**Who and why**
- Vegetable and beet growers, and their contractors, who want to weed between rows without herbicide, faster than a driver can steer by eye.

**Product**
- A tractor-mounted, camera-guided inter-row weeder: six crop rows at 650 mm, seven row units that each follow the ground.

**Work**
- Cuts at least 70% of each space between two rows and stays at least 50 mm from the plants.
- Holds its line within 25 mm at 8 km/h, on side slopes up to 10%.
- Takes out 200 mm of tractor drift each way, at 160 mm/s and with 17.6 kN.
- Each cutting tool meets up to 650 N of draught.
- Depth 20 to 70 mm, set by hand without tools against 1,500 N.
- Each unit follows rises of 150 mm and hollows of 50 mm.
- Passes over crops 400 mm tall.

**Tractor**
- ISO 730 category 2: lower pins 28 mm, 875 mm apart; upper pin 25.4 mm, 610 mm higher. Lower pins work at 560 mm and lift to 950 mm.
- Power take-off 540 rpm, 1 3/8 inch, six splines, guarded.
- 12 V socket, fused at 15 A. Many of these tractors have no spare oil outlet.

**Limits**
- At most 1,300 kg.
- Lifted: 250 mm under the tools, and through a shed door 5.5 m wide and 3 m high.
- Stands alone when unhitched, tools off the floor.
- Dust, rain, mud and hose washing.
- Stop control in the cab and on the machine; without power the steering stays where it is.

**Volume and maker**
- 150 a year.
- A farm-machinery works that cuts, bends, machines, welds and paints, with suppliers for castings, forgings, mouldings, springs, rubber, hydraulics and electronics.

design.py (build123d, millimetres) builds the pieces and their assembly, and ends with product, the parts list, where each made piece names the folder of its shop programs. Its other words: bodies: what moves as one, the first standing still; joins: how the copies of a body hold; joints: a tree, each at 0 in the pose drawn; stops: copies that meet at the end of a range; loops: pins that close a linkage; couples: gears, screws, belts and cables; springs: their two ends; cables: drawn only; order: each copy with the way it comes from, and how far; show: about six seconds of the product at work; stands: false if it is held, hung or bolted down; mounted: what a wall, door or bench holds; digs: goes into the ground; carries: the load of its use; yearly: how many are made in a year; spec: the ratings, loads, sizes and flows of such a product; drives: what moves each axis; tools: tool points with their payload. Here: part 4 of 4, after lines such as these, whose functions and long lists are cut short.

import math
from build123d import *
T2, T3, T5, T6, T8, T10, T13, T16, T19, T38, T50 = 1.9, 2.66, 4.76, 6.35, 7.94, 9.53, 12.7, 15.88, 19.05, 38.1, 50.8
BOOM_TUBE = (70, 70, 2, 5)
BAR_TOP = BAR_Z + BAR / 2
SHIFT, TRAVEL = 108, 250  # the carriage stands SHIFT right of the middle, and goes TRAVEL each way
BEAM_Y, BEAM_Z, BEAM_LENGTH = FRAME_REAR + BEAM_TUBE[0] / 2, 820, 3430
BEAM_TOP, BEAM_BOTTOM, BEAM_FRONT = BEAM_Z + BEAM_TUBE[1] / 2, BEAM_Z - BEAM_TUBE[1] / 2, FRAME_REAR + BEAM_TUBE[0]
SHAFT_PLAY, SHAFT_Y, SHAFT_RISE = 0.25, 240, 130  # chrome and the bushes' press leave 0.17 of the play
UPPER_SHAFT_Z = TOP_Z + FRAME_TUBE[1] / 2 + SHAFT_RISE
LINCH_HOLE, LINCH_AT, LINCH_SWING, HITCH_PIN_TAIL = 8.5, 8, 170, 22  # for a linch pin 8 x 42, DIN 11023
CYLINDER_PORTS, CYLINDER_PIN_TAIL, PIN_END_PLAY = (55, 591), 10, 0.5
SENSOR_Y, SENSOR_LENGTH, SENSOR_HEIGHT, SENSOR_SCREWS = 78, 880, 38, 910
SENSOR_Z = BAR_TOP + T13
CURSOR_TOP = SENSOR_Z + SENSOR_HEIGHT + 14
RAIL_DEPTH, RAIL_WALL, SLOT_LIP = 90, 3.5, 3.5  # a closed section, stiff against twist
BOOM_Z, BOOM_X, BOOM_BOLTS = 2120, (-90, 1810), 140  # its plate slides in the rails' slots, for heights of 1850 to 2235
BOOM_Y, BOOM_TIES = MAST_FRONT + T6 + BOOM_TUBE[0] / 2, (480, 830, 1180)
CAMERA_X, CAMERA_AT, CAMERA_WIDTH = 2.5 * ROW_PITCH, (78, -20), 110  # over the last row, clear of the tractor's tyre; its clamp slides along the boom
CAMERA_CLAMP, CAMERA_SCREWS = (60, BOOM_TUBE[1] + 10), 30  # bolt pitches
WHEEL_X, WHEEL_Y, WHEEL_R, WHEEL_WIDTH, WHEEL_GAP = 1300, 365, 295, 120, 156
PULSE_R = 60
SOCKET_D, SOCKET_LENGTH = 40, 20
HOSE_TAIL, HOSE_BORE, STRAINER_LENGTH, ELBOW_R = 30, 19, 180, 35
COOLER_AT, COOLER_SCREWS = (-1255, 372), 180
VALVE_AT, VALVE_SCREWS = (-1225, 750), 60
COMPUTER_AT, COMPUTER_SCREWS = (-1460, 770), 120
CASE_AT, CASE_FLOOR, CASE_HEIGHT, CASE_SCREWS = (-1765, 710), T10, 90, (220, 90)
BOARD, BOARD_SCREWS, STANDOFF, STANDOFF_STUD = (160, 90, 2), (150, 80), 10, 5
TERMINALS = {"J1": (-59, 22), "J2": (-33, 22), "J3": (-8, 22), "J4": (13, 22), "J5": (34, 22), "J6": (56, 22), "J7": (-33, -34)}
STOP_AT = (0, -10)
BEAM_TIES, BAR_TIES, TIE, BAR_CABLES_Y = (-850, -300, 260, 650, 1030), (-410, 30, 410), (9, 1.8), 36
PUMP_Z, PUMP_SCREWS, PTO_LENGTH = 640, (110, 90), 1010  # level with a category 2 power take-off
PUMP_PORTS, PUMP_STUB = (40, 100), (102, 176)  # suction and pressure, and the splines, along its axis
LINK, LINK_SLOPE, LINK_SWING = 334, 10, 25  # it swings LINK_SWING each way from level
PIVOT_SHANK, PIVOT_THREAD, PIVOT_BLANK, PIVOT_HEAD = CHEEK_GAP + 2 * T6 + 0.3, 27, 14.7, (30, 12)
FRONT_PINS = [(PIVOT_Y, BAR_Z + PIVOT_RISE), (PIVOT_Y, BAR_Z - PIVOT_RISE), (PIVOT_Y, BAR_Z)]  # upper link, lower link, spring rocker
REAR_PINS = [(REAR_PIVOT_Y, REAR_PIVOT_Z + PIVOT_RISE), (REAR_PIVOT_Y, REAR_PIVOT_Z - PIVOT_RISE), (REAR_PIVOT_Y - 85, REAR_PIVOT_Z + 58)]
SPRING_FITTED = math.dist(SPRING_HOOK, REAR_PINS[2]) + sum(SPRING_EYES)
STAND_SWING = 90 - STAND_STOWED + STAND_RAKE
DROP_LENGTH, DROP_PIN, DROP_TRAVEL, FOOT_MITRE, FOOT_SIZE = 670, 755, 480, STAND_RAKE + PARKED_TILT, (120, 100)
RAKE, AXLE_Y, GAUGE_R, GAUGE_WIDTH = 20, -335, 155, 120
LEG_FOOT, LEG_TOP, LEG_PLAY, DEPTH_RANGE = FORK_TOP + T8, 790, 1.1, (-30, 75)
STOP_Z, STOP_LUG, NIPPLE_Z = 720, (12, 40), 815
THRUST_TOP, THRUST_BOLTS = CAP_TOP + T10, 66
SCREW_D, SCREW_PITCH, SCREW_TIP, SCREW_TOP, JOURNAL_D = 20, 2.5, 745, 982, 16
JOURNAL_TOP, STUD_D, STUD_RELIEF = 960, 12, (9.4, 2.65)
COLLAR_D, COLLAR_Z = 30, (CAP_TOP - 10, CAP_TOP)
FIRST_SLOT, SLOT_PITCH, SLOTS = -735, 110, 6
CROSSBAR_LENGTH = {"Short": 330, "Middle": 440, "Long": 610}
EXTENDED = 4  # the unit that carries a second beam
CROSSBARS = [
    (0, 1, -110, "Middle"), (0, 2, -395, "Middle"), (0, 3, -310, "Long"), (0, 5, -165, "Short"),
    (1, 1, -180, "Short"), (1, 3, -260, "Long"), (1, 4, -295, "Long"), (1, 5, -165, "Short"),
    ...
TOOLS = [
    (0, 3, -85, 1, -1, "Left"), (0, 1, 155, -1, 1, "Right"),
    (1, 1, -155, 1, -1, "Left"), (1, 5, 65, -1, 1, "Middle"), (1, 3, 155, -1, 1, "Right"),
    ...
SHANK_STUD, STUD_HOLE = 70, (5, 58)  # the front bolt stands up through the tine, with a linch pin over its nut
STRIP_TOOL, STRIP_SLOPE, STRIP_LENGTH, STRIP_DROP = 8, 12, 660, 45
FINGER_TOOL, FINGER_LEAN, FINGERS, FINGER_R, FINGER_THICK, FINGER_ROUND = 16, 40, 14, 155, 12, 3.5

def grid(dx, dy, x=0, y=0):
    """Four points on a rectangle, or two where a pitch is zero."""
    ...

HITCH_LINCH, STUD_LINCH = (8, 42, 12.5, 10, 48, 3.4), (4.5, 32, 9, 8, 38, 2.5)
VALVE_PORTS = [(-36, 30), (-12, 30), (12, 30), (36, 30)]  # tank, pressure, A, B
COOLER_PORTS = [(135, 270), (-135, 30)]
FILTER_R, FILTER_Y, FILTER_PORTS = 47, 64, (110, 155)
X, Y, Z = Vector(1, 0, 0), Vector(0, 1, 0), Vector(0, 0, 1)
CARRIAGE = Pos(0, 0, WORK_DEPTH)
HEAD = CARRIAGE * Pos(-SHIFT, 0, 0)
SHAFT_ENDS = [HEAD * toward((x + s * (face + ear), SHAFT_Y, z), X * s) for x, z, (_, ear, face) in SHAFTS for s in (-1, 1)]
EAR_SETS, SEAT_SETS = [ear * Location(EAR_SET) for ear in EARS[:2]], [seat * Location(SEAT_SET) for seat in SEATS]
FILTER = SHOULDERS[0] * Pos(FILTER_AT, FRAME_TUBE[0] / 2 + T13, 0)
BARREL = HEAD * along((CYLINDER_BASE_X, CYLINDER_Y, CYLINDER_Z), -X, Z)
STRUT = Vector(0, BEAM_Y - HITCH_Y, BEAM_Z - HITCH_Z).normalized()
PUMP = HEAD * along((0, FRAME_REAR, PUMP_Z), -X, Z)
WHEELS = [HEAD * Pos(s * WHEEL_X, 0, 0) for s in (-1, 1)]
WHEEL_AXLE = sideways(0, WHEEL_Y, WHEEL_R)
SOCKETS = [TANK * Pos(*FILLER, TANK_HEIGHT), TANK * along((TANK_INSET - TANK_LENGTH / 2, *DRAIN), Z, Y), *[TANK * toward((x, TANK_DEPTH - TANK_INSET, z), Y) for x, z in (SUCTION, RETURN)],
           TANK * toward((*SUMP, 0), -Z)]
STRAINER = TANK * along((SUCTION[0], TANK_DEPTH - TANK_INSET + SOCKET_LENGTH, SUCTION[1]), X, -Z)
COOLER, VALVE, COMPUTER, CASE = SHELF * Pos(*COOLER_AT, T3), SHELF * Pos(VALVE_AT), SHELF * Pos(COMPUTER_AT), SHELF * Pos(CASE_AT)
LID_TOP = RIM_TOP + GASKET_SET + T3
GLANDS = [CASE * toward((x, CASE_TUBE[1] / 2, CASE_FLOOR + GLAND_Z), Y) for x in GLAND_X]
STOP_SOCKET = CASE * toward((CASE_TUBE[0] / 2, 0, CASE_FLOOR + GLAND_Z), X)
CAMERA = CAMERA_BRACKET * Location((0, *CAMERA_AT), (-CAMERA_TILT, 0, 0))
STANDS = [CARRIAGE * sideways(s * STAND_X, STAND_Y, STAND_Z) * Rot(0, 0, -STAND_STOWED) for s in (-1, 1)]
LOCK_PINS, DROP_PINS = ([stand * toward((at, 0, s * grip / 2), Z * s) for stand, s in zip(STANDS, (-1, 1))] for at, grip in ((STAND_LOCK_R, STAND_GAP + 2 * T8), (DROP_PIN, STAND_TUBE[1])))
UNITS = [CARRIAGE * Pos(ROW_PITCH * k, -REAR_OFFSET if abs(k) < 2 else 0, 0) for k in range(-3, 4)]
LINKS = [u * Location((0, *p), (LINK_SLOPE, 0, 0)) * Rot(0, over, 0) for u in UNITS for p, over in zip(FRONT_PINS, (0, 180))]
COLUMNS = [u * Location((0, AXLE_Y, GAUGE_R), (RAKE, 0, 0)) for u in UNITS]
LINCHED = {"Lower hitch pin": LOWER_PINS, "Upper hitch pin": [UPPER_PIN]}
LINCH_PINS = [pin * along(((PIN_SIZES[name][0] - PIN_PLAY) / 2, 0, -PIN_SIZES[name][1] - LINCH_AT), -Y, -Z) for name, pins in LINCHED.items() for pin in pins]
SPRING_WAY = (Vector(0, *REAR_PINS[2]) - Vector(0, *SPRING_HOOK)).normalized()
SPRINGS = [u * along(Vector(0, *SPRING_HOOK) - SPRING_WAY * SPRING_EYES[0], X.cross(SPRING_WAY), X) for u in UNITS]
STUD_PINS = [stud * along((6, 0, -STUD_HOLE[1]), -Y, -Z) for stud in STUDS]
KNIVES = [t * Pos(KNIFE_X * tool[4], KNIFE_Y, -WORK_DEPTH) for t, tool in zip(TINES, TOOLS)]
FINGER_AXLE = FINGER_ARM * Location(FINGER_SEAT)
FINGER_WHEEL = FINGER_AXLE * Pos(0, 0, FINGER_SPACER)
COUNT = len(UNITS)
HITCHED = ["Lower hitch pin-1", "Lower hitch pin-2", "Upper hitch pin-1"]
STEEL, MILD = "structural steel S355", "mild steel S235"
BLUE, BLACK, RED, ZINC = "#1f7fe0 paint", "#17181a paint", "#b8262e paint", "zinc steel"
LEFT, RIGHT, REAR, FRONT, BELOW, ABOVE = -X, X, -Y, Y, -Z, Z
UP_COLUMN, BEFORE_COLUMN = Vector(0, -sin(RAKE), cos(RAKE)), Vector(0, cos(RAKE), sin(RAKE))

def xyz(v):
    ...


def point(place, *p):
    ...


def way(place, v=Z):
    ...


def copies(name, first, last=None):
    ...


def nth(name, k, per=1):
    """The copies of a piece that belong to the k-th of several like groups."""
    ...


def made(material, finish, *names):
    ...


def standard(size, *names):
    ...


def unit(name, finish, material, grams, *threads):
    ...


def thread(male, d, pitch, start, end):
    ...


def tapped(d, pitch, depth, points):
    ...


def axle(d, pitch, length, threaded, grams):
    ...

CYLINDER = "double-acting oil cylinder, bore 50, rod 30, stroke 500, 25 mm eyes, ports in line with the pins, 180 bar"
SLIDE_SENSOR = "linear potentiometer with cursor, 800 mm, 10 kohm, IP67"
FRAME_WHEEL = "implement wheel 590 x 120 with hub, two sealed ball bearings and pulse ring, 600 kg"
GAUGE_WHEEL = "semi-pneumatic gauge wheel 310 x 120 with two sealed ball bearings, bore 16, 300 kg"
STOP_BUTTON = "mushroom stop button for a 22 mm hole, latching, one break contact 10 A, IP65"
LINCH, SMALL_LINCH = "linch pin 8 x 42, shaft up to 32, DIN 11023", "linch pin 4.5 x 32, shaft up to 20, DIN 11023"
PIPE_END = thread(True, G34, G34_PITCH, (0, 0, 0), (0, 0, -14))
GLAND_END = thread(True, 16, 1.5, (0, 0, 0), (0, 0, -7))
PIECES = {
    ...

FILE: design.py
    **made(MILD, BLACK, "Shelf", "Camera bracket", "Camera strap", "Camera boom", "Boom plate", "Case floor", "Case wall", "Case rim", "Case lid"),
    **made(MILD, ZINC, "Sensor arm"),
    **made(MILD, RED, "Tank shell", "Tank wall", "Tank rail", "Tank socket", "Tank baffle", "Cover ring", "Tank cover", "Cooler guard", "Guard end"),
    **made(STEEL, ZINC, "Shaft washer", "Hose post", "Hose guide", "Mast rung", "Thrust plate", "Crank hub", "Crank arm", "Short crossbar", "Middle crossbar",
           "Long crossbar", "Finger hub", "Finger spacer", "Shaft seat", "Profile washer", "Drop leg", "Stand foot"),
    **made("steel C45", ZINC, "Depth screw"),
    **made("alloy steel 42CrMo4", ZINC, "Lower hitch pin", "Upper hitch pin", "Cylinder pin"),
    **made("bolt steel 23MnB4", ZINC, "Pivot bolt"),
    **made("alloy steel 42CrMo4", BLACK, "Ring tine"),
    **made("wear steel 450 HB", BLACK, "Right knife", "Left knife", "Middle knife", "Trailing strip"),
    **made("hardened shaft steel", "chrome", "Upper guide shaft", "Lower guide shaft"),
    **made("aluminium 6063-T6", "aluminium", "Upright", "Mast rail"),
    **made("spring steel", BLACK, "Load spring"),
    **made("rubber EPDM", "black rubber", "Case gasket"),
    **made("rubber NBR", "black rubber", "Cover gasket"),
    **made("TPU", "black plastic", "Finger disc"),
    **made("FR4", "green plastic", "Driver board"),
    # Bolts are of class 8.8. Those that end in a tapped hole go in with thread locker, but for the set bolts, which have lock nuts.
    **standard("ISO4017 M6x12", "Cursor bolt", "Electronics bolt"),
    **standard("ISO4017 M6x14", "Cover bolt"),
    **standard("ISO4017 M6x16", "Camera bolt"),
    **standard("ISO4017 M8x16", "Oil unit bolt", "Filter bolt", "Sensor arm bolt", "Track bolt", "Rung bolt", "Boom bolt"),
    **standard("ISO4017 M8x25", "Finger bolt"),
    **standard("ISO4017 M8x60", "Upright bolt"),  # 8 kN, 12 N m, as are all bolts through a profile
    **standard("ISO4017 M8x100", "Camera clamp bolt"),  # 2.5 kN, 4 N m
    **standard("ISO4017 M8x110", "Mast bolt"),
    **standard("ISO4017 M10x16", "Tank bolt"),
    **standard("ISO4017 M10x20", "Thrust bolt", "Hose post bolt"),
    **standard("ISO4017 M10x25", "Pump bolt", "Spare bolt"),
    **standard("ISO4017 M10x50", "Seat set bolt"),  # 15 kN, 30 N m
    **standard("ISO4017 M10x90", "Rocker screw"),
    **standard("ISO4017 M12x20", "Column bolt"),
    **standard("ISO4017 M12x30", "Neck bolt", "Tine bolt", "Shank bolt"),
    **standard("ISO4017 M12x35", "Holder bolt"),  # 35 kN, 80 N m: the vee then holds 640 N m, and a knife lifts out of the soil at 580
    **standard("ISO4017 M12x35", "Flange bolt", "Knife bolt", "Arm bolt"),  # 40 kN, 85 N m; the joints of the tools are left bare of coat
    **standard("ISO4017 M12x40", "Seat bolt"),
    **standard("ISO4017 M12x50", "Ear set bolt"),  # 26 kN, 60 N m
    **standard("ISO4017 M12x150", "Shelf bolt"),
    **standard("ISO4017 M12x170", "Wheel clamp bolt"),
    **standard("ISO4017 M12x200", "Clamp bolt"),  # drawn up to 14 kN, 35 N m, as are all bolts that clamp round a tube
    **standard("ISO4017 M16x25", "Scraper bolt"),
    **standard("ISO4017 M16x35", "Shaft bolt"),
    **standard("ISO4017 M16x50", "Set bolt"),  # 35 kN, 105 N m
    **standard("ISO4762 M3x6", "Board screw"),
    **standard("ISO4762 M5x12", "Lid screw"),
    **standard("ISO7040 M8", "Camera clamp nut"),
    **standard("ISO7040 M10", "Spare nut"),
    **standard("ISO7040 M12", "Flange nut", "Finger axle nut", "Clamp nut", "Wheel clamp nut", "Knife nut", "Shank nut", "Arm nut", "Crank nut"),
    **standard("ISO7040 M16", "Gauge axle nut"),
    **standard("ISO7040 M16", "Pivot nut"),  # 20 kN, 60 N m, on a washer of 300 HV
    **standard("ISO7040 M20", "Frame axle nut", "Stand nut"),
    **standard("ISO4032 M16", "Lock nut"),
    **standard("ISO4035 M10", "Seat lock nut", "Rocker lock nut"),
    **standard("ISO4035 M12", "Holder lock nut", "Ear lock nut"),
    **standard("ISO7089 M6", "Camera washer"),
    **standard("ISO7089 M10", "Tank washer"),
    **standard("ISO7089 M12", "Seat washer", "Crank washer"),
    **standard("ISO7089 M16", "Scraper washer", "Pivot washer"),
    **standard("BEARING 6201", "Bearing inner ring", "Bearing outer ring"),
    "Frame axle": axle(20, 2.5, 200, 52, 565),
    "Gauge axle": axle(16, 2, 180, 44, 315),
    "Finger axle": axle(12, 1.75, 75, 30, 82),
    "Stand bolt": axle(20, 2.5, 120, 46, 365),
    "Shank stud": unit("hexagon screw M12 x 70, 8.8, with a 5 mm pin hole", ZINC, "steel", 72, thread(True, 12, 1.75, (0, 0, 0), (0, 0, -SHANK_STUD))),
    "Shaft shim": unit("shim rings DIN 988 17 x 24, picked from 0.1, 0.5 and 1 to suit", "steel", "steel", 2.7),
    "Slot nut": unit("T-slot nut M8 for an 8 mm slot, 22 long", ZINC, "steel", 17, thread(False, 8, 1.25, (0, 0, -SLOT_LIP), (0, 0, -11.5))),
    "Lock pin": unit("detent pin 20 with sprung ball and pull ring, grip 90", ZINC, "steel", 305),
    "Drop pin": unit("detent pin 20 with sprung ball and pull ring, grip 70", ZINC, "steel", 260),
    "Stud pin": unit(SMALL_LINCH, ZINC, "mild steel", 7),
    "Stud ring": unit(SMALL_LINCH, ZINC, "spring steel", 4),
    "Disc spring": unit("disc spring DIN 2093 C, 31.5 x 16.3 x 0.8, 1.85 high when free, 687 N", "blackened steel", "spring steel", 3.6),
    "Linch pin": unit(LINCH, ZINC, "mild steel", 23.9),
    "Linch ring": unit(LINCH, ZINC, "spring steel", 10),
    "Circlip": unit("shaft circlip DIN 471 25 x 1.2, groove 23.9 x 1.3", "blackened steel", "spring steel", 1.8) | {"flexible": True},
    "Beam cable tie": unit("cable tie 9 x 610, UV-stable nylon, 780 N", "black plastic", "PA6", 11),
    "Bar cable tie": unit("cable tie 9 x 710, UV-stable nylon, 780 N", "black plastic", "PA6", 13),
    "Boom cable tie": unit("cable tie 9 x 370, UV-stable nylon, 780 N", "black plastic", "PA6", 6),
    "Disc sleeve": unit("steel spacer sleeve 8.4 x 12 x 11", ZINC, "steel", 5),
    "Crank pin": unit("roll pin 6 x 30, ISO 8752", "blackened steel", "spring steel", 4),
    "Rocker pin": unit("roll pin 12 x 65, ISO 8752", "blackened steel", "spring steel", 37),
    "Link bush": unit("flanged composite bush 20 x 23 x 21.5, flange 30", "bronze", "steel", 19),
    "Upper bush": unit("graphite-plugged bronze bush 70 x 80 x 40", "bronze", "bronze", 380),
    "Lower bush": unit("self-aligning bush 50 x 75 x 35, graphite-plugged bronze ball in a steel ring", "bronze", "bronze", 650),
    "Upper wiper": unit("steel-cased rod wiper 70 x 80 x 5", "black rubber", "rubber", 16),
    "Lower wiper": unit("steel-cased rod wiper 50 x 75 x 7", "black rubber", "rubber", 35),
    "Grease nipple": unit("straight grease nipple M6 with short thread", ZINC, "steel", 3, thread(True, 6, 1, (0, 0, 0), (0, 0, -4.5))),
    "Crank handle": unit("revolving handle DIN 98, 25 x 72, stud M8", "black plastic", "PA6", 55, thread(True, 8, 1.25, (0, 0, 0), (0, 0, -8))),
    "Frame tyre": unit(FRAME_WHEEL, "black rubber", "rubber", 6200),
    "Frame rim": unit(FRAME_WHEEL, "light grey paint", "steel", 6000),
    "Frame wheel bearings": unit(FRAME_WHEEL, "steel", "steel", 650),
    "Gauge tyre": unit(GAUGE_WHEEL, "black rubber", "rubber", 1500),
    "Gauge rim": unit(GAUGE_WHEEL, BLACK, "steel", 1700),
    "Gauge wheel bearings": unit(GAUGE_WHEEL, "steel", "steel", 400),
    "Cylinder barrel": unit(CYLINDER, BLACK, "steel", 5846),
    "Cylinder rod": unit(CYLINDER, "chrome", "steel", 4359),
    "Pump": unit("power take-off gear pump with 1:3.8 step-up, 10 cm3, 19 L/min at 540 rpm, 200 bar, built-in relief valve 180 bar, 1 3/8 inch stub in a guard cone", "dark grey paint", "cast iron", 7500, *tapped(10, 1.5, 20, grid(*PUMP_SCREWS))),
    "PTO shaft": unit("guarded telescopic power take-off shaft ISO 5673, 1010 long, 12 kW at 540 rpm, 1 3/8 inch clamp yoke and quick-release yoke", "black plastic", "steel", 6500),
    "Filter": unit("pressure filter 10 um, 60 L/min, 250 bar, with 6 bar bypass, clogging indicator and foot", BLACK, "steel", 5200),
    "Shift valve": unit("proportional 4/3 valve, size 6, 12 V 2.2 A coils, on a block with bypass compensator, 160 bar relief, 95 bar relief on port B and pilot checks", "steel", "steel", 5600, *tapped(8, 1.25, 18, grid(VALVE_SCREWS, 0))),
    "Oil cooler": unit("oil cooler 300 x 320 with guarded fan 12 V 80 W, 60 L/min", BLACK, "aluminium", 5500, *tapped(8, 1.25, 18, grid(COOLER_SCREWS, 0))),
    "Filler cap": unit("filler cap with breather filter and dipstick, G 3/4", "light grey plastic", "PA6", 120, PIPE_END),
    "Drain valve": unit("drain ball valve G 3/4 with lever", ZINC, "brass", 350, PIPE_END),
    "Hose adaptor": unit("hose adaptor G 3/4, bore 19", ZINC, "steel", 130, PIPE_END),
    "Suction strainer": unit("screw-in suction strainer G 3/4 with a 90 degree swivel hose tail, bore 19, 150 um, 25 L/min", ZINC, "steel", 300, PIPE_END),
    "Sump plug": unit("screw plug DIN 908 G 3/4 with sealing ring", ZINC, "steel", 75, PIPE_END),
    "Sensor track": unit(SLIDE_SENSOR, "aluminium", "aluminium", 1400),
    "Sensor cursor": unit(SLIDE_SENSOR, "black plastic", "PA6", 40, thread(False, 6, 1, (0, 0, CURSOR_TOP - SENSOR_Z), (0, 0, CURSOR_TOP - SENSOR_Z - 10))),
    "Pulse sensor": unit("inductive sensor M12 x 1, range 4 mm, 10 to 30 V, NPN, IP67, cable out at the side, with lock nut", "nickel", "brass", 40, thread(True, 12, 1, (0, 0, 0), (0, 0, -T8 - 22))),
    "Vision computer": unit("fanless vision computer 9 to 36 V 25 W, CAN and powered Ethernet, IP67", "dark grey paint", "aluminium", 1500, *tapped(6, 1, 14, grid(COMPUTER_SCREWS, 0))),
    "Camera": unit("two-lens row camera, powered Ethernet 5 W, IP67", "dark grey paint", "aluminium", 650,
                   *[thread(False, 6, 1, (s * CAMERA_WIDTH / 2, y, 0), (s * (CAMERA_WIDTH / 2 - 14), y, 0)) for s, y in grid(2, CAMERA_SCREWS)]),
    "Stop button": unit(STOP_BUTTON, "red plastic", "PA6", 55, thread(True, 22, 1.5, (0, 0, 0), (0, 0, -13))),
    "Stop button nut": unit(STOP_BUTTON, "black plastic", "PA6", 3, thread(False, 22, 1.5, (0, 0, 0), (0, 0, 6))),
    "Standoff": unit("brass board pillar M3, 10 high, with 5 mm stud", "brass", "brass", 2, thread(True, 3, 0.5, (0, 0, 0), (0, 0, -STANDOFF_STUD)), thread(False, 3, 0.5, (0, 0, STANDOFF), (0, 0, STANDOFF - 6))),
    "Tractor socket": unit("keyed panel socket M12 L-coded, 16 A, thread M16 x 1.5, IP67", "nickel", "brass", 25, GLAND_END),
    "Stop socket": unit("keyed panel socket M12 A-coded, 4 A, thread M16 x 1.5, IP67, for the lead of the stop button in the cab", "nickel", "brass", 25, GLAND_END),
    "Cable gland": unit("nylon gland M16 x 1.5 for cables of 5 to 8 mm, IP68", "black plastic", "PA6", 7, GLAND_END),
}
PIECES["Depth screw"]["threads"] = [thread(True, SCREW_D, SCREW_PITCH, (0, 0, SCREW_TIP), (0, 0, COLLAR_Z[0] - 6)), thread(True, STUD_D, 1.75, (0, 0, SCREW_TOP), (0, 0, JOURNAL_TOP + STUD_RELIEF[1]))]
PIECES["Bolt strip"]["threads"] = tapped(16, 2, T16, [(SLOT_PITCH * (i - (SLOTS - 1) / 2), 0) for i in range(SLOTS)])
PIECES["Leg nut"]["threads"] = [thread(False, SCREW_D, SCREW_PITCH, (0, 0, 0), (0, 0, T19))]
PIECES["Pivot bolt"]["threads"] = [thread(True, 16, 2, (0, 0, -PIVOT_SHANK - 2), (0, 0, -PIVOT_SHANK - PIVOT_THREAD))]

bodies, joins, joints, stops, loops, couples, springs, order = {"headstock": []}, [], [], [], [], [], [], []


def join(kind, base, *others):
    joins.extend([other, base, kind] for other in others)


def put(names, side=None, travel=None):
    step = {"put": [names] if isinstance(names, str) else list(names)}
    return step | ({"from": xyz(side), "travel": travel} if side else {})


def thread_in(name, *moves):
    """A piece that comes round a corner; the moves lead from its place outward."""
    return {"put": [name], "path": [xyz(m) for m in moves]}


def aside(name, *steps):
    order.append({"group": name, "steps": list(steps)})
    return "@" + name


def ring_on(name, linch, sizes):
    """A linch pin goes in with its ring open, and the ring then snaps shut over centre."""
    return put(name, way(linch), 60) | {"turn": {"at": point(linch, 0, 0, sizes[3] / 2), "axis": xyz(way(linch, X)), "angle": LINCH_SWING}}


def hinge(name, on, moves, place, axis=X, **more):
    joints.append({"name": name, "type": "hinge", "on": on, "moves": moves, "at": point(place), "axis": xyz(axis), **more})


# Headstock: one weldment
join("weld", "Wheel beam-1", *copies("Beam end", 1, 2), *copies("Post", 1, 2), *copies("Lower shaft ear", 1, 4), *copies("Lower hitch plate", 1, 4), *copies("Upper hitch plate", 1, 2),
     "Pump plate-1", *copies("Screw pad", 3, 4))
join("weld", "Top tube-1", *copies("Shoulder", 1, 2), *copies("Upper shaft ear", 1, 2), *copies("Upper hitch plate", 1, 2))
join("weld", "Shoulder-1", "Post-1", *copies("Screw pad", 1, 2))
join("weld", "Post-2", "Shoulder-2", "Cylinder lug-1")
join("weld", "Shoulder-2", "Cylinder lug-2")
for i in (0, 1):
    join("weld", *nth("Hitch web", i), *nth("Lower hitch plate", i, 2))
    join("weld", *nth("Knee gusset", i), *nth("Post", i), *nth("Shoulder", i))
    join("weld", *nth("Upper shaft ear", i), *nth("Ear boss", i, 2))
join("clamp", "Pump-1", "PTO shaft-1")
order += [put("Wheel beam-1"), put("Beam end-1", LEFT, 30), put("Beam end-2", RIGHT, 30), put(copies("Post", 1, 2), ABOVE, 60), put(copies("Shoulder", 1, 2), ABOVE, 150),
          put("Top tube-1", ABOVE, 150), put(copies("Knee gusset", 1, 2), REAR, 40),
          put([*copies("Upper shaft ear", 1, 2), *copies("Lower shaft ear", 1, 4), *copies("Cylinder lug", 1, 2), "Pump plate-1"], REAR, 120),
          put(["Ear boss-1", "Ear boss-3"], LEFT, 20), put(["Ear boss-2", "Ear boss-4"], RIGHT, 20), put(copies("Screw pad", 1, 2), way(FILTER, Y), 20), put(copies("Screw pad", 3, 4), ABOVE, 20),
          put([*copies("Lower hitch plate", 1, 4), *copies("Upper hitch plate", 1, 2)], FRONT, 130), put(copies("Hitch web", 1, 2), STRUT.cross(X), 120),
          put("Pump-1", FRONT, 130), put(copies("Pump bolt", 1, 4), REAR, 40), put("Sensor arm-1", REAR, 150),
          *[thread_in(b, ABOVE * 30, RIGHT * 110, FRONT * 400) for b in copies("Sensor arm bolt", 1, 2)],
          put("Filter-1", way(FILTER, Y), 60), put(copies("Filter bolt", 1, 2), way(FILTER, Y), 20),
          put(["Cylinder barrel-1", "Cylinder rod-1"], REAR, 120), put("Cylinder pin-1", ABOVE, 100)]

# Carriage: one weldment. The upper blocks are drawn tight with their shaft in; then the carriage is run from end to end, and the lower shafts' seats are drawn tight.
join("weld", "Main bar-1", *copies("Bar spacer", 1, 4), *copies("Bar cap", 1, 2), "Face plate-1", *copies("Gusset", 1, 4), *copies("Lower slide block", 1, 2), *copies("Screw pad", 5, 8))
join("weld", "Rear bar-1", *copies("Bar spacer", 1, 4), "Rear bar stub-1", "Bar cap-4")
join("weld", "Rear bar stub-1", "Bar cap-3")
join("weld", "Face plate-1", *copies("Gusset", 1, 4), *copies("Neck rib", 1, 2), *copies("Lower slide block", 1, 2), "Neck post-1", *copies("Arch beam", 1, 2))
join("weld", "Neck post-1", *copies("Arch beam", 1, 2), *copies("Cylinder lug", 3, 4))
linings = {}
for i in (0, 1):
    join("weld", *nth("Arch beam", i), *nth("Lower slide block", i))
    for level in ("Upper", "Lower"):
        bush, (left, right) = f"{level} bush-{i + 1}", nth(f"{level} wiper", i, 2)
        join("press", f"{level} slide block-{i + 1}", bush, left, right)
        linings[level, i] = [put(bush, RIGHT, 60), put(left, LEFT, 15), put(right, RIGHT, 15)]
upper_blocks = [aside(f"upper block {i + 1}", put(nth("Upper slide block", i)), *linings["Upper", i]) for i in (0, 1)]
carriage = aside("carriage", put("Main bar-1"), put(copies("Bar spacer", 1, 4), REAR, 30), put(copies("Screw pad", 5, 6), ABOVE, 20), put(copies("Screw pad", 7, 8), REAR, 20),
                 put("Rear bar-1", REAR, 30), put("Rear bar stub-1", LEFT, 30), put(["Bar cap-1", "Bar cap-3"], LEFT, 30), put(["Bar cap-2", "Bar cap-4"], RIGHT, 30),
                 put("Face plate-1", ABOVE, 30), put([*copies("Gusset", 1, 4), *copies("Neck rib", 1, 2)], REAR, 150), put("Neck post-1", FRONT, 30), put(copies("Arch beam", 1, 2), FRONT, 110),
                 put([*copies("Lower slide block", 1, 2), *copies("Cylinder lug", 3, 4), *copies("Stand cheek", 1, 4)], FRONT, 110), put(copies("Stand stop", 1, 2), ABOVE, 30),
                 *linings["Lower", 0], *linings["Lower", 1],
                 *[put(b, FRONT, 30) for b in upper_blocks], put(copies("Neck bolt", 1, 4), REAR, 45),
                 put(["Sensor track-1", "Sensor cursor-1"], ABOVE, 20), put(copies("Track bolt", 1, 2), ABOVE, 25))
join("weld", "Camera boom-1", "Boom plate-1")
boom = aside("boom", put("Boom plate-1"), put("Camera boom-1", FRONT, 30))
order += [put(carriage, REAR, 400), put(["Upper guide shaft-1", "Lower guide shaft-1"], LEFT, 830), put("Lower guide shaft-2", RIGHT, 800),
          *[put(nth(name, i, per), way(end), travel) for i, end in enumerate(SHAFT_ENDS[2:]) for name, per, travel in (("Shaft seat", 1, 25), ("Seat washer", 4, 10), ("Seat bolt", 4, 40))],
          *[put(nth(name, i), way(end), travel) for i, end in enumerate(SHAFT_ENDS) for name, travel in (("Shaft shim", 10), ("Shaft washer", 15), ("Shaft bolt", 40))],
          *[put(aside(f"{kind} set bolt {i + 1}".lower(), put(nth(f"{kind} set bolt", i)), put(nth(f"{kind} lock nut", i), -way(place), 50)), way(place), 45)
            for kind, places in (("Ear", EAR_SETS), ("Seat", SEAT_SETS)) for i, place in enumerate(places)],
          put(["Cylinder pin-2", "Cursor bolt-1"], ABOVE, 100), *[put(c, BELOW, 25) for c in copies("Circlip", 1, 2)],
          put("Lower hitch pin-1", LEFT, 140), put([*copies("Lower hitch pin", 2, 3), "Upper hitch pin-1"], RIGHT, 140),
          put(copies("Mast rail", 1, 2), FRONT, 60), put(copies("Profile washer", 3, 6), FRONT, 10), put(copies("Mast bolt", 1, 4), FRONT, 120),
          *[put(nth("Slot nut", i, 2), ABOVE, 570) for i in range(4)], put(copies("Mast rung", 1, 2), REAR, 20), put(copies("Rung bolt", 1, 4), REAR, 25),
          put(boom, FRONT, 60), put(copies("Boom bolt", 1, 4), FRONT, 25),
          put("Camera bracket-1", FRONT, 30), put(copies("Camera clamp bolt", 1, 4), FRONT, 110), put("Camera strap-1", REAR, 40), put(copies("Camera clamp nut", 1, 4), REAR, 30),
          put("Camera-1", FRONT, 110), *[put([f"{name}-{i}", f"{name}-{i + 2}"], side, 25) for name in ("Camera washer", "Camera bolt") for i, side in ((1, LEFT), (2, RIGHT))],
          thread_in(aside("upright", put("Upright-1"), put(copies("Profile washer", 1, 2), REAR, 10), put(copies("Upright bolt", 1, 2), REAR, 70)), REAR * 15, ABOVE * 500)]
bodies["carriage"] = [
    *[f"{name}-1" for name in ("Main bar", "Rear bar", "Rear bar stub", "Face plate", "Neck post", "Cylinder rod", "Sensor track", "Upright", "Boom plate", "Camera boom", "Camera bracket",
                               "Camera strap", "Camera")],
    *[c for name in ("Neck rib", "Arch beam", "Upper slide block", "Lower slide block", "Upper bush", "Lower bush", "Track bolt", "Upright bolt", "Mast rail", "Mast rung",
                     "Stand stop", "Stand bolt", "Stand nut") for c in copies(name, 1, 2)],
    *[c for name in ("Bar spacer", "Bar cap", "Gusset", "Upper wiper", "Lower wiper", "Neck bolt", "Mast bolt", "Rung bolt", "Boom bolt", "Camera clamp bolt", "Camera clamp nut",
                     "Camera washer", "Camera bolt", "Stand cheek") for c in copies(name, 1, 4)],
    *copies("Cylinder lug", 3, 4), "Cylinder pin-2", "Circlip-2", *copies("Screw pad", 5, 8), *copies("Profile washer", 1, 6), *copies("Slot nut", 1, 8),
    *copies("Bar cable tie", 1, len(BAR_TIES)), *copies("Boom cable tie", 1, len(BOOM_TIES)), *copies("Front bracket", 1, COUNT),
    *[c for name in ("Clamp strap", "Clamp bolt", "Clamp nut") for c in copies(name, 1, 4 * COUNT)]]
joints.append({"name": "shift", "type": "slide", "on": "headstock", "moves": "carriage", "at": point(CARRIAGE, 0, SHAFT_Y, UPPER_SHAFT_Z), "axis": xyz(X), "range": [-TRAVEL - SHIFT, TRAVEL - SHIFT]})
stops += [{"joint": "shift", "at": s * TRAVEL - SHIFT, "between": ["Cylinder rod-1", "Cylinder barrel-1"]} for s in (-1, 1)]

# Parking stands: each pin is pulled before its leg moves, and goes back into the other hole
PIN_OUT = 110
for k, (side, stand, outward) in enumerate(zip(("left", "right"), STANDS, (LEFT, RIGHT))):
    cheeks, (stop, leg, drop, foot, lock_pin, drop_pin) = nth("Stand cheek", k, 2), (f"{name}-{k + 1}" for name in ("Stand stop", "Stand leg", "Drop leg", "Stand foot", "Lock pin", "Drop pin"))
    swing, slide, out = f"{side} stand", f"{side} drop leg", way(stand, X)
    join("weld", "Main bar-1", *cheeks)
    join("weld", stop, *cheeks)
    join("weld", drop, foot)
    order += [put(leg, out, 220), put(nth("Stand bolt", k), LEFT, 130), put(nth("Stand nut", k), RIGHT, 40), put(lock_pin, outward, PIN_OUT),
              put(aside(slide, put(drop), put(foot, out, 30)), out, DROP_LENGTH), put(drop_pin, outward, PIN_OUT)]
    bodies |= {swing: [leg], slide: [drop, foot], f"{side} lock pin": [lock_pin], f"{side} drop pin": [drop_pin]}
    for pin, holder, place in ((f"{side} lock pin", "carriage", LOCK_PINS[k]), (f"{side} drop pin", swing, DROP_PINS[k])):
        joints.append({"name": pin, "type": "slide", "on": holder, "moves": pin, "at": point(place), "axis": xyz(outward), "range": [0, PIN_OUT], "loose": True})
    hinge(swing, "carriage", swing, stand, range=[-STAND_SWING, 0], holds_by=[lock_pin, leg])
    joints.append({"name": slide, "type": "slide", "on": swing, "moves": slide, "at": point(stand, DROP_PIN, 0, 0), "axis": xyz(out), "range": [0, DROP_LENGTH], "comes_out": True, "holds_by": [drop_pin, drop]})
    stops += [{"joint": swing, "at": 0, "between": [leg, stop]}, {"joint": swing, "at": -STAND_SWING, "between": [leg, "Main bar-1"]}, {"joint": slide, "at": 0, "between": [foot, leg]}]

# Frame wheels
for k, side in enumerate(("left", "right")):
    top, cheeks, carrier, wheel = f"Wheel fork top-{k + 1}", nth("Wheel fork cheek", k, 2), f"Scraper carrier-{k + 1}", [*nth("Frame tyre", k), *nth("Frame rim", k)]
    join("weld", top, *cheeks)
    join("weld", carrier, *cheeks)
    fork = aside(f"{side} fork", put(top), put(cheeks, BELOW, 30), put(carrier, REAR, 30))
    order += [put(fork, BELOW, 60), put(nth("Beam strap", k + 1, 2), ABOVE, 30), put(nth("Wheel clamp bolt", k, 4), BELOW, 170),
              put(nth("Wheel clamp nut", k, 4), ABOVE, 25), put([*wheel, *nth("Frame wheel bearings", k)], FRONT, 450),
              put(nth("Frame axle", k), LEFT, 340), put(nth("Frame axle nut", k), RIGHT, 45), put(nth("Scraper", k), REAR, 30),
              put(nth("Scraper washer", k, 2), REAR, 10), put(nth("Scraper bolt", k, 2), REAR, 35)]
    bodies[f"{side} wheel"] = wheel
    hinge(f"{side} wheel", "headstock", f"{side} wheel", WHEELS[k] * WHEEL_AXLE)
order.append(put("Pulse sensor-1", RIGHT, 45))

# Shelf with the tank, the cooler, the valve and the controller
for i in (1, 2):
    join("weld", f"Shelf post-{i}", f"Shelf foot-{i}", f"Shelf arm-{i}")
join("weld", "Shelf-1", *copies("Shelf arm", 1, 2))
join("weld", "Tank shell-1", "Tank wall-1", *copies("Tank rail", 1, 2), "Tank socket-1", "Tank socket-5")
join("weld", "Tank wall-1", *copies("Tank socket", 2, 4), "Tank baffle-1", "Cover ring-1")
join("weld", "Cooler guard-1", "Guard end-1")
join("weld", "Case wall-1", "Case floor-1", "Case rim-1")
join("weld", "Hose post-1", "Hose guide-1")
wall = aside("tank wall", put("Tank wall-1"), put("Tank baffle-1", REAR, 30), put("Cover ring-1", FRONT, 20))
tank = aside("tank", put("Tank shell-1"), put(wall, FRONT, 280), put(copies("Tank rail", 1, 2), BELOW, 30), *[put(f"Tank socket-{i + 1}", way(p), 30) for i, p in enumerate(SOCKETS)],
             put("Cover gasket-1", FRONT, 20), put("Tank cover-1", FRONT, 20), put(copies("Cover bolt", 1, 6), FRONT, 25), put("Sump plug-1", BELOW, 25),
             put("Filler cap-1", ABOVE, 170), put("Drain valve-1", LEFT, 30), put("Hose adaptor-1", FRONT, 30), put("Suction strainer-1", FRONT, 200))
guard = aside("guard", put("Cooler guard-1"), put("Guard end-1", RIGHT, 30), put("Oil cooler-1", FRONT, 280))
lid = aside("lid", put("Case lid-1"), put("Stop button-1", ABOVE, 60), put("Stop button nut-1", BELOW, 50))
case = aside("controller", put("Case floor-1"), put("Case wall-1", ABOVE, 30), put("Case rim-1", ABOVE, 30), put(["Tractor socket-1", *copies("Cable gland", 1, 5)], FRONT, 20),
             put("Stop socket-1", RIGHT, 20), put(copies("Standoff", 1, 4), ABOVE, 110), put("Driver board-1", ABOVE, 100), put(copies("Board screw", 1, 4), ABOVE, 100), put("Case gasket-1", ABOVE, 20), put(lid, ABOVE, 60),
             put(copies("Lid screw", 1, 6), ABOVE, 25))
post = aside("hose post", put("Hose post-1"), put("Hose guide-1", FRONT, 30))

shelf = aside("shelf", put("Shelf-1"), *[put(copies(name, 1, 2), BELOW, 70) for name in ("Shelf arm", "Shelf post", "Shelf foot")], *[put(g, ABOVE, 40) for g in (tank, guard, case)],
              put(post, ABOVE, 80), put(copies("Tank washer", 1, 4), BELOW, 10),
              put(["Shift valve-1", "Vision computer-1"], ABOVE, 30), put([*copies("Tank bolt", 1, 4), *copies("Oil unit bolt", 1, 4), *copies("Electronics bolt", 1, 6)], BELOW, 30), put("Hose post bolt-1", BELOW, 95))
order += [put(shelf, ABOVE, 60), put(copies("Beam strap", 1, 2), BELOW, 30), put(copies("Shelf bolt", 1, 4), BELOW, 170),
          put(copies("Front bracket", 1, COUNT), REAR, 30), put(nth("Clamp strap", 0, 2 * COUNT), REAR, 100), put(nth("Clamp strap", 1, 2 * COUNT), ABOVE, 220),
          put(copies("Clamp bolt", 1, 4 * COUNT), REAR, 220), put(copies("Clamp nut", 1, 4 * COUNT), FRONT, 25)]

# Tools, each built on the bench
BAR_NAMES = [f"{kind} crossbar-{[b[3] for b in CROSSBARS[:i + 1]].count(kind)}" for i, (*_, kind) in enumerate(CROSSBARS)]
KNIFE_NAMES = [f"{kind} knife-{[t[5] for t in TOOLS[:i + 1]].count(kind)}" for i, (*_, kind) in enumerate(TOOLS)]
tool_groups, tool_copies = [], []
for i, tool in enumerate(TOOLS):
    join("weld", f"Tool holder-{i + 1}", f"Holder foot-{i + 1}", f"Holder boss-{i + 1}")
    ring = f"Stud ring-{i + 1}"
    bolt = aside(f"holder bolt {i + 1}", put(nth("Holder bolt", i)), put(nth("Holder lock nut", i), BELOW, 35))
    steps = [put(nth("Tool holder", i)), put(nth("Holder foot", i), BELOW, 30), put(nth("Holder boss", i), ABOVE, 20), put(nth("Ring tine", i), X * tool[3], 70),
             put(nth("Tine bolt", i, 2), ABOVE, 45), put(nth("Knife shank", i), BELOW, 30), put(nth("Shank bolt", i), ABOVE, 45), put(nth("Shank stud", i), BELOW, 75),
             put(nth("Shank nut", i), ABOVE, 50), put(nth("Stud pin", i), way(STUD_PINS[i]), 45), ring_on(ring, STUD_PINS[i], STUD_LINCH), put(KNIFE_NAMES[i], BELOW, 100),
             put(nth("Knife bolt", i, 2), X * tool[4], 45), put(nth("Knife nut", i, 2), X * -tool[4], 25)]
    if i == STRIP_TOOL:
        steps += [put("Trailing strip-1", LEFT, 30), put(copies("Spare bolt", 1, 2), RIGHT, 40), put(copies("Spare nut", 1, 2), LEFT, 25)]
    if i == FINGER_TOOL:
        steps += [put("Finger bracket-1", RIGHT, 30), put(copies("Spare bolt", 3, 4), RIGHT, 40), put(copies("Spare nut", 3, 4), LEFT, 25),
                  put("Finger arm-1", ABOVE, 20), put("Finger stem-1", BELOW, 20), put(copies("Arm bolt", 1, 2), ABOVE, 40), put(copies("Arm nut", 1, 2), BELOW, 25)]
    tool_groups.append(aside(f"tool {i + 1}", *steps, put(bolt, ABOVE, 35)))
    tool_copies.append([c for step in steps for c in step["put"] if c != ring] + nth("Holder bolt", i) + nth("Holder lock nut", i))

join("press", "Finger hub-1", *copies("Bearing outer ring", 1, 2))
spindle = way(FINGER_AXLE)
finger = aside("finger wheel", put("Finger hub-1"), put(["Bearing inner ring-1", "Bearing outer ring-1"], -spindle, 20), put("Finger spacer-2", spindle, 35),
               put(["Bearing inner ring-2", "Bearing outer ring-2"], spindle, 20), put("Finger disc-1", spindle, 40), put(copies("Disc sleeve", 1, 4), spindle, 20), put("Drive star-1", spindle, 30),
               put(copies("Finger bolt", 1, 4), spindle, 35), put("Finger axle-1", spindle, 90), put("Finger spacer-1", -spindle, 50))
join("weld", "Second beam-1", f"Bolt strip-{COUNT + 1}", f"Beam flange-{COUNT + 1}")
second = aside("second beam", put("Second beam-1"), put(nth("Bolt strip", COUNT), ABOVE, 30), put(nth("Beam flange", COUNT), FRONT, 30))


def tooling(k):
    """The steps that put crossbars, set bolts and tools on a tool beam; the tools slide on from the bars' ends, the innermost first."""
    steps = [put(name, RIGHT, CROSSBAR_LENGTH[bar[3]]) for name, bar in zip(BAR_NAMES, CROSSBARS) if bar[0] == k]
    steps += [put(aside(f"set bolt {i + 1}", put(nth("Set bolt", i)), put(nth("Lock nut", i), BELOW, 40)), ABOVE, 60) for i in range(k * SLOTS, (k + 1) * SLOTS)]
    for i in sorted((i for i, tool in enumerate(TOOLS) if tool[0] == k), key=lambda i: abs(TOOLS[i][2])):
        steps += [put(tool_groups[i], X * math.copysign(1, TOOLS[i][2]), 400)]
        steps += [put(finger, spindle, 40), put("Finger axle nut-1", -spindle, 25)] * (i == FINGER_TOOL)
    if k == EXTENDED:
        steps += [put(second, REAR, 30), put(copies("Flange bolt", 1, 3), REAR, 50), put(copies("Flange nut", 1, 3), FRONT, 25), *tooling(COUNT)]
    return steps


# Row units, each built whole and lowered into its bracket
mounting = []
for k, (u, c) in enumerate(zip(UNITS, COLUMNS)):
    n = k + 1
    one = lambda *names: [f"{name}-{n}" for name in names]
    pins, washers, nuts, links = nth("Pivot bolt", k, 6), nth("Pivot washer", k, 6), nth("Pivot nut", k, 6), []
    join("press", *one("Front bracket"), *pins[:3])
    join("press", *one("Left box cheek"), *pins[3:])
    for j, level in enumerate(("upper", "lower")):
        i = 2 * k + j
        link, floor, bosses, bushes = f"Link-{i + 1}", f"Link floor-{i + 1}", nth("Link boss", i, 2), nth("Link bush", i, 4)
        join("weld", link, *bosses)
        join("weld", floor, link, *bosses)
        join("press", bosses[0], *bushes[:2])
        join("press", bosses[1], *bushes[2:])
        links.append(aside(f"{level} link {n}", put(link), put(bosses, RIGHT, 160), put(floor, -way(LINKS[i]), 60),
                           put(bushes[::2], X * (2 * j - 1), 30), put(bushes[1::2], X * (1 - 2 * j), 30)))
        bodies[f"{level} link {n}"] = [link, floor, *bosses, *bushes]
    for cheek in one("Left box cheek", "Right box cheek"):
        join("weld", cheek, *one("Box back", "Box top"))
    join("weld", *one("Column", "Column cap", "Tool beam"))
    join("weld", *one("Tool beam", "Bolt strip", "Beam flange"))
    join("weld", *one("Wheel leg", "Leg nut", "Stop lug", "Fork bridge"))
    join("weld", *one("Fork bridge"), *nth("Fork arm", k, 2))
    join("weld", *one("Crank hub", "Crank arm"))
    join("press", *one("Crank pin", "Depth screw"))
    arms = nth("Rocker cheek", k, 2)
    for arm in arms:
        join("weld", arm, *one("Rocker hub", "Rocker bar"))
        join("press", arm, *one("Rocker pin"))
    leg = aside(f"leg {n}", put(one("Wheel leg")), put(one("Leg nut"), UP_COLUMN, 30), put(one("Stop lug"), BEFORE_COLUMN, 20), put(one("Fork bridge"), -UP_COLUMN, 30),
                put(nth("Fork arm", k, 2), -UP_COLUMN, 30), put(one("Gauge tyre", "Gauge rim", "Gauge wheel bearings"), -UP_COLUMN, 200),
                put(one("Gauge axle"), LEFT, 200), put(one("Gauge axle nut"), RIGHT, 35))
    box = aside(f"box {n}", put(one("Box back")), put(one("Left box cheek", "Right box cheek"), BEFORE_COLUMN, 30), put(one("Box top"), UP_COLUMN, 30))
    crank = aside(f"crank {n}", put(one("Crank hub")), put(one("Crank arm"), -UP_COLUMN, 30), put(one("Crank handle"), UP_COLUMN, 20))
    screw = aside(f"rocker screw {n}", put(one("Rocker screw")), put(one("Rocker lock nut"), FRONT, 80))
    spring = aside(f"spring {n}", put(one("Rocker hub")), put(arms[0], LEFT, 70), put(arms[1], RIGHT, 70), put(one("Rocker bar"), ABOVE, 30), put(screw, REAR, 75),
                   put(one("Load spring"), BELOW, 50), put(one("Rocker pin"), RIGHT, 70))
    row = aside(f"row unit {n}", put(one("Column")), put(one("Column cap"), UP_COLUMN, 30), put(one("Tool beam"), REAR, 30), put(one("Bolt strip"), ABOVE, 30), put(one("Beam flange"), REAR, 30),
                put(one("Grease nipple"), -BEFORE_COLUMN, 20), put(leg, BEFORE_COLUMN, 80), put(box, BEFORE_COLUMN, 30), put(one("Column strap"), BEFORE_COLUMN, 30),
                put(nth("Column bolt", k, 6), -BEFORE_COLUMN, 30),
                put(one("Depth screw"), UP_COLUMN, 190), put(one("Thrust plate"), UP_COLUMN, 80), put(nth("Thrust bolt", k, 2), UP_COLUMN, 35), put(one("Disc spring"), UP_COLUMN, 70),
                put(crank, UP_COLUMN, 70), put(one("Crank pin"), RIGHT, 45), put(one("Crank washer"), UP_COLUMN, 25), put(one("Crank nut"), UP_COLUMN, 25),
                *[put(link, FRONT, 130) for link in links], put(pins[3:5], LEFT, 230), put(spring, -SPRING_WAY, 480), put(pins[5], LEFT, 230),
                put(washers[3:], RIGHT, 35), put(nuts[3:], RIGHT, 35), *tooling(k))
    mounting.append([put(row, ABOVE, 1100), put(pins[:3], LEFT, 230), put(washers[:3], RIGHT, 35), put(nuts[:3], RIGHT, 35)])
    carriers = [k, COUNT] if k == EXTENDED else [k]
    bodies["carriage"] += [*pins[:3], *washers[:3], *nuts[:3], *arms, *one("Rocker bar", "Rocker hub", "Rocker pin", "Rocker screw", "Rocker lock nut")]
    bodies[f"unit {n}"] = [
        *one("Left box cheek", "Right box cheek", "Box top", "Box back", "Column", "Column strap", "Grease nipple", "Column cap", "Thrust plate", "Disc spring", "Tool beam", "Load spring"),
        *pins[3:], *washers[3:], *nuts[3:], *nth("Column bolt", k, 6), *nth("Thrust bolt", k, 2), *[name for name, bar in zip(BAR_NAMES, CROSSBARS) if bar[0] in carriers],
        *[name for j in carriers for name in (*nth("Bolt strip", j), *nth("Beam flange", j), *nth("Set bolt", j, SLOTS), *nth("Lock nut", j, SLOTS))],
        *[name for names, tool in zip(tool_copies, TOOLS) if tool[0] == k for name in names]]
    bodies[f"leg {n}"] = [*one("Wheel leg", "Leg nut", "Stop lug", "Fork bridge", "Gauge wheel bearings", "Gauge axle", "Gauge axle nut"), *nth("Fork arm", k, 2)]
    bodies[f"crank {n}"] = one("Depth screw", "Crank hub", "Crank arm", "Crank pin", "Crank washer", "Crank nut", "Crank handle")
    bodies[f"gauge wheel {n}"] = one("Gauge tyre", "Gauge rim")
    swing = [-LINK_SWING - LINK_SLOPE, LINK_SWING - LINK_SLOPE]
    hinge(f"float {n}", "carriage", f"upper link {n}", u * Pos(0, *FRONT_PINS[0]), range=swing, holds_by="load")
    hinge(f"lower link {n}", "carriage", f"lower link {n}", u * Pos(0, *FRONT_PINS[1]), range=swing)
    hinge(f"rear pivot {n}", f"upper link {n}", f"unit {n}", u * Pos(0, *REAR_PINS[0]), range=[-a for a in swing[::-1]])
    loops.append({"between": [f"lower link {n}", f"unit {n}"], "at": point(u, 0, *REAR_PINS[1]), "axis": xyz(X)})
    stops += [{"joint": f"float {n}", "at": a, "between": [link, f"Clamp strap-{2 * n}"]} for a, link in zip(swing[::-1], nth("Link", k, 2))]
    springs.append({"copy": f"Load spring-{n}", "from": ["carriage", point(SPRINGS[k])], "to": [f"unit {n}", point(SPRINGS[k], 0, 0, SPRING_FITTED)]})
    turns = [-360 * mm / SCREW_PITCH for mm in DEPTH_RANGE[::-1]]
    hinge(f"crank {n}", f"unit {n}", f"crank {n}", c * Pos(0, 0, THRUST_TOP), UP_COLUMN, range=turns, holds_by=one("Disc spring", "Crank hub"))
    joints.append({"name": f"depth {n}", "type": "slide", "on": f"unit {n}", "moves": f"leg {n}", "at": point(c, 0, 0, STOP_Z), "axis": xyz(UP_COLUMN), "range": list(DEPTH_RANGE)})
    couples.append({"follows": f"depth {n}", "drive": f"crank {n}", "ratio": -SCREW_PITCH / 360, "between": one("Leg nut", "Depth screw")})
    stops += [{"joint": f"depth {n}", "at": end, "between": one("Stop lug", "Box back")} for end in DEPTH_RANGE]
    hinge(f"gauge wheel {n}", f"leg {n}", f"gauge wheel {n}", c)

order += [step for k in (0, 6, 1, 5, 2, 4, 3) for step in mounting[k]]
order.append(put("PTO shaft-1", FRONT, 110))
for name, tube, ties in (("Beam cable tie", "Wheel beam-1", BEAM_TIES), ("Bar cable tie", "Main bar-1", BAR_TIES), ("Boom cable tie", "Camera boom-1", BOOM_TIES)):
    join("tie", tube, *copies(name, 1, len(ties)))
    order.append(put(copies(name, 1, len(ties))) | {"in_place": "tied"})

# Hitch pins turn freely in their eyes
pinned = [(f"{name}-{i}", place) for name, places in LINCHED.items() for i, place in enumerate(places, 1)]
for i, ((pin, place), linch) in enumerate(zip(pinned, LINCH_PINS), 1):
    pair, eye = [f"Linch pin-{i}", f"Linch ring-{i}"], linch * Pos(0, 0, HITCH_LINCH[3] / 2)
    name = f"hitch pin {i}"
    bodies[name], bodies[f"linch ring {i}"] = [pin, pair[0]], pair[1:]
    hinge(name, "headstock" if pin in HITCHED else "carriage", name, place)
    hinge(f"linch ring {i}", name, f"linch ring {i}", eye, way(linch, X), range=[0, LINCH_SWING], holds_by=pair)
    order += [thread_in(pair[0], way(linch) * 60, ABOVE * 250), ring_on(pair[1], linch, HITCH_LINCH)]

for i, (tool, linch) in enumerate(zip(TOOLS, STUD_PINS), 1):
    name, pair = f"stud ring {i}", [f"Stud pin-{i}", f"Stud ring-{i}"]
    bodies[name] = pair[1:]
    hinge(name, f"unit {tool[0] + 1}", name, linch * Pos(0, 0, STUD_LINCH[3] / 2), way(linch, X), range=[0, LINCH_SWING], holds_by=pair)

bodies[f"unit {EXTENDED + 1}"] += ["Second beam-1", *copies("Flange bolt", 1, 3), *copies("Flange nut", 1, 3)]
bodies[f"unit {TOOLS[FINGER_TOOL][0] + 1}"] += [*copies("Finger spacer", 1, 2), *copies("Bearing inner ring", 1, 2), "Finger axle-1", "Finger axle nut-1"]
bodies["finger wheel"] = ["Finger hub-1", "Finger disc-1", "Drive star-1", *copies("Bearing outer ring", 1, 2), *copies("Disc sleeve", 1, 4), *copies("Finger bolt", 1, 4)]
hinge("finger wheel", f"unit {TOOLS[FINGER_TOOL][0] + 1}", "finger wheel", FINGER_WHEEL, spindle)


def on(body, place, p=(0, 0, 0), heading=None):
    """A point of a hose or cable, with the way it runs there."""
    return [body, point(place, *p)] + ([xyz(way(place, heading))] if heading else [])


def fixed(*points):
    return [on("headstock", HEAD, p) for p in points]


def carried(*points):
    return [on("carriage", CARRIAGE, p) for p in points]


def line(d, *through):
    return {"d": d, "finish": "black rubber", "through": [p for leg in through for p in (leg if isinstance(leg[0], list) else [leg])]}


def port(place, p, heading):
    return on("headstock", place, p, heading)


def from_board(i):
    """From a terminal of the board, up and out through its gland."""
    x, y = TERMINALS[f"J{i + 1}"]
    return [port(CASE, (x, y, BOARD_TOP + TERMINAL_HEIGHT), ABOVE), port(GLANDS[i], (0, 0, -7), Z), port(GLANDS[i], (0, 0, 25), Z)][:3 if i else 2]


def trunk(i, end):
    """The i-th cable of the bundle that runs back under the shelf, clear of the tractor's tyre, and through the ties under the wheel beam."""
    y = 9 * i
    return fixed((-1440 - y, 890 + y, 1120), (-1390 - y, 830 + y, 1050 - y), (-1150, 650 + y, 980 - y), (-990, 530 + y, 850 - y), (-950, 430 + y, 742),
                 *[(x, BEAM_Y - 9 + y, BEAM_BOTTOM - 3.6) for x in sorted({*BEAM_TIES, -880, -820, -570, -480, -395, 0, 230, 290, 395, 480, 1000}) if x <= end])


def slack_loop(i, x):
    """It hangs under the wheel beam, long enough for the whole shift, and rises between the toolbars."""
    return [*fixed((370 + 20 * i, 330, 690)), *carried((x - 110, 190, 545), (x - 10, 0, 740), (x, -45, 930), (x, -45, 1060))]


def along_bar(y, *xs):
    """Through the ties on top of the main bar."""
    return carried(*[(x, BAR_CABLES_Y + y, BAR_TOP + 3.6) for x in xs])


BOARD_TOP, TERMINAL_HEIGHT = CASE_FLOOR + STANDOFF + BOARD[2], 14
TANK_PORT, PRESSURE_PORT, PORT_A, PORT_B = [(*p, 100) for p in VALVE_PORTS]
COILS = [(x, -25, 140) for x in (-75, 75)]
COOLER_OUT, COOLER_IN = [(x, 75, z) for x, z in COOLER_PORTS]
FILTER_OUT, FILTER_IN = [(x, FILTER_Y, -FILTER_R - 20) for x in FILTER_PORTS]
HOSE_END, ELBOW_END = (0, 0, SOCKET_LENGTH + HOSE_TAIL), (ELBOW_R, 0, HOSE_TAIL + ELBOW_R)

# Oil: tank - strainer - pump (19 L/min) - filter - valve - cylinder; the valve's return, and all the flow while it is shut, runs through the cooler to the tank.
#   The pump's own relief opens at 180 bar, the filter's bypass at 6 bar across it.
#   Port A pulls with 20.1 kN at 160 bar, 250 mm/s. Port B pushes with 18.7 kN at 95 bar, which keeps the rod from buckling, 160 mm/s.
# Supply rails:
#   12 V, 15 A fuse F1: tractor battery - panel socket (16 A) - J1 (23 A); 12.3 A at most. Each lead that leaves the case has its own fuse:
#   the computer (2.1 A, J2) 4 A, the fan (8 A, J4) 10 A, the wheel sensor (10 mA, J6) 0.2 A, self-resetting.
#   12 V valve rail, 2.6 A, one coil at a time: from its 4 A fuse (J7) through the stop button on the case and, by the stop socket, the one in the cab, to both coils (J3),
#   each on a low-side switch. With either button pressed or the cab's lead unplugged, the valve shuts and its pilot checks hold the carriage.
#   5 V and 3.3 V, 0.1 A: regulators on the board, for its controller, the gate buffer, the CAN transceiver and the slide potentiometer (J5).
#   48 V, 0.1 A: from the computer through the Ethernet cable to the camera.
cables = [
    line(29, port(STRAINER, ELBOW_END, X), fixed((-1300, 650, 1215), (-1100, 635, 1190), (-930, 630, 1120), (-790, 560, 880), (-640, 420, 680), (-440, 340, 635)),
         port(PUMP, (165, 0, PUMP_PORTS[0]), -X)),
    line(19, port(PUMP, (165, 0, PUMP_PORTS[1]), X), fixed((-270, 440, 690), (-300, 510, 870), (-330, 545, 1190), (-420, 560, 1430), (-545, 520, 1550)), port(FILTER, FILTER_IN, Z)),
    line(19, port(FILTER, FILTER_OUT, -Z), fixed((-690, 470, 1585), (-810, 455, 1605), (-910, 455, 1665), (-975, 465, 1790), (-1005, 490, 1910), (-1040, 580, 1980), (-1080, 700, 1890), (-1190, 775, 1500)),
         port(VALVE, PRESSURE_PORT, BELOW)),
    line(16, port(VALVE, PORT_A, ABOVE), fixed((-1180, 730, 1480), (-1110, 600, 1660), (-1035, 525, 1700), (-908, 500, 1755), (-767, 500, 1794), (-619, 500, 1756), (-513, 490, 1669), (-439, 475, 1556),
                                               (-330, 470, 1350), (-100, 455, 1210), (150, 430, 1160), (320, 340, 1140)), port(BARREL, (CYLINDER_PORTS[1], -40, 0), Y)),
    line(16, port(VALVE, PORT_B, ABOVE), fixed((-1150, 720, 1450), (-1110, 570, 1640), (-1035, 490, 1695), (-906, 480, 1715), (-766, 478, 1730), (-618, 475, 1700), (-525, 465, 1620), (-480, 450, 1540),
                                               (-380, 435, 1330), (-130, 425, 1170), (200, 420, 1105), (560, 400, 1110), (770, 330, 1115), (865, 262, 1140)), port(BARREL, (CYLINDER_PORTS[0], -40, 0), Y)),
    line(19, port(VALVE, TANK_PORT, ABOVE), fixed((-1290, 760, 1350), (-1360, 660, 1370), (-1390, 570, 1230)), port(COOLER, COOLER_IN, REAR)),
    line(26, port(COOLER, COOLER_OUT, FRONT), fixed((-1120, 590, 1410), (-1170, 660, 1490), (-1290, 690, 1500), (-1480, 745, 1430), (-1620, 740, 1320)), port(SOCKETS[3], HOSE_END, -Z)),
    line(7, from_board(0)),
    line(7, from_board(1), fixed((-1740, 870, 1180), (-1560, 895, 1155)), port(COMPUTER, (-40, 78, 22), REAR)),
    line(7, from_board(2), fixed((-1700, 875, 1215), (-1430, 830, 1290), (-1325, 745, 1315)), port(VALVE, COILS[0], BELOW)),
    line(6, port(VALVE, Vector(COILS[0]) + X * 8, ABOVE), fixed((-1225, 720, 1320)), port(VALVE, COILS[1], BELOW)),
    line(7, from_board(3), fixed((-1680, 850, 1240), (-1470, 750, 1275), (-1290, 630, 1280)), port(COOLER, (0, 115, 150), REAR)),
    line(6, from_board(4), fixed((-1620, 915, 1175)), trunk(1, 290), slack_loop(0, 500), carried((505, -20, 1110), (485, 30, 1098)), along_bar(5, 440, 410, 380, 200, 30, -200, -410, -450),
         carried((-505, 52, 1096), (-500, SENSOR_Y, SENSOR_Z + SENSOR_HEIGHT / 2)), on("carriage", CARRIAGE, (-SENSOR_LENGTH / 2, SENSOR_Y, SENSOR_Z + SENSOR_HEIGHT / 2), RIGHT)),
    line(6, from_board(5), fixed((-1600, 930, 1165)), trunk(2, 1030), fixed((1052, 400, 745), (1080, 475, 745), (1363, 480, 750), (1438, 450, 660), (1415, 390, 480)),
         port(WHEELS[1], (WHEEL_GAP / 2 + T8 + 20, WHEEL_Y, WHEEL_R + PULSE_R + 6), BELOW)),
    line(3, port(CASE, (TERMINALS["J7"][0] - 2.5, TERMINALS["J7"][1], BOARD_TOP + TERMINAL_HEIGHT), ABOVE), port(CASE, (STOP_AT[0] - 5, STOP_AT[1], LID_TOP - 38), RIGHT)),
    line(3, port(CASE, (STOP_AT[0] + 5, STOP_AT[1], LID_TOP - 38), RIGHT), port(STOP_SOCKET, (0, 0, -7), Z)),
    line(3, port(CASE, (TERMINALS["J7"][0] + 2.5, TERMINALS["J7"][1], BOARD_TOP + TERMINAL_HEIGHT), ABOVE), port(CASE, (20, -35, 55), RIGHT), port(STOP_SOCKET, (0, 0, -7), Z)),
    line(7, port(COMPUTER, (40, 78, 22), FRONT), trunk(0, 290), slack_loop(1, 760),
         carried((715, -55, 1145), (615, -50, 1160), (520, -30, 1140), (470, 12, 1105)), along_bar(-5, 435, 410, 380, 200, 60, 30, 0),
         carried((-55, 28, 1115), (-80, 70, 1182), (-85, 170, 1200), (-88, 216, 1225), (-88, 218, 1300), (-75, 216, 1400), (-30, 216, 1560), (-10, 214, 1605), (0, 187, 1660), (0, 190, 1740),
                 (40, 215, 1775), (115, 255, 1790), (205, 320, 1965), (270, 365, 2130), (350, 410, 2175),
                 *[(x + dx, BOOM_Y, BOOM_Z + BOOM_TUBE[1] / 2 + 3.6) for x in BOOM_TIES for dx in (-30, 0, 30)], (1400, 440, 2215), (1560, 465, 2245), (CAMERA_X, 484, 2195)),
         on("carriage", CAMERA, (0, -56, 0), Y)),
]


def working(shift, floats, metres):
    """One moment in the field: the carriage follows the rows, the units the ground, and the wheels have run so far."""
    rolled = lambda r: -round(math.degrees(1000 * metres / r))
    return {"seconds": 1.5, "move": {"shift": shift, "left wheel": rolled(WHEEL_R), "right wheel": rolled(WHEEL_R), "finger wheel": rolled(FINGER_R),
                                     **{f"float {k + 1}": floats[k % len(floats)] for k in range(COUNT)}, **{f"gauge wheel {k + 1}": rolled(GAUGE_R) for k in range(COUNT)}}}


product = {
    "name": "Camera-guided inter-row weeder, seven row units",
    "yearly": 150,
    "pieces": PIECES,
    "bodies": bodies,
    "joins": joins,
    "joints": joints,
    "stops": stops,
    "loops": loops,
    "couples": couples,
    "springs": springs,
    # There is no brake: the valve's pilot checks lock the oil in the cylinder
    "drives": [{"joint": "shift", "by": ["Cylinder barrel-1", "Cylinder rod-1"], "rated": 17600, "peak": 17600, "speed": 160, "brake": True}],
    "tools": [{"on": KNIFE_NAMES[STRIP_TOOL], "at": point(KNIVES[STRIP_TOOL]), "payload_kg": 0}],
    "cables": cables,
    "order": order,
    "show": [{"seconds": 2, "move": {f"crank {k + 1}": 720 for k in range(COUNT)}},
             working(-TRAVEL - SHIFT + 20, (-14, -4, -9), 1), working(-SHIFT, (-3, -24, -12), 2), working(TRAVEL - SHIFT - 20, (-22, -8, -2), 3), working(0, (0,), 4)],
    "stands": False,
    "mounted": HITCHED,
    "digs": [*KNIFE_NAMES, "Trailing strip-1", "Finger disc-1", "Drive star-1"],
    "carries": [{"on": [name], "newtons": 650, "way": xyz(REAR)} for name in KNIFE_NAMES[7:10]],
    "spec": {"grams": 1300000, "volts": 12,
             "work": [{"drive": "crank 4", "by": "hand", "out": "depth 4", "travel": DEPTH_RANGE[1] - DEPTH_RANGE[0], "newtons": 1500}],
             "flows": [{"of": "oil", "in": point(SOCKETS[3], 0, 0, SOCKET_LENGTH + 25), "out": point(SOCKETS[2], 0, 0, SOCKET_LENGTH + 25), "bore": 18}]},
}
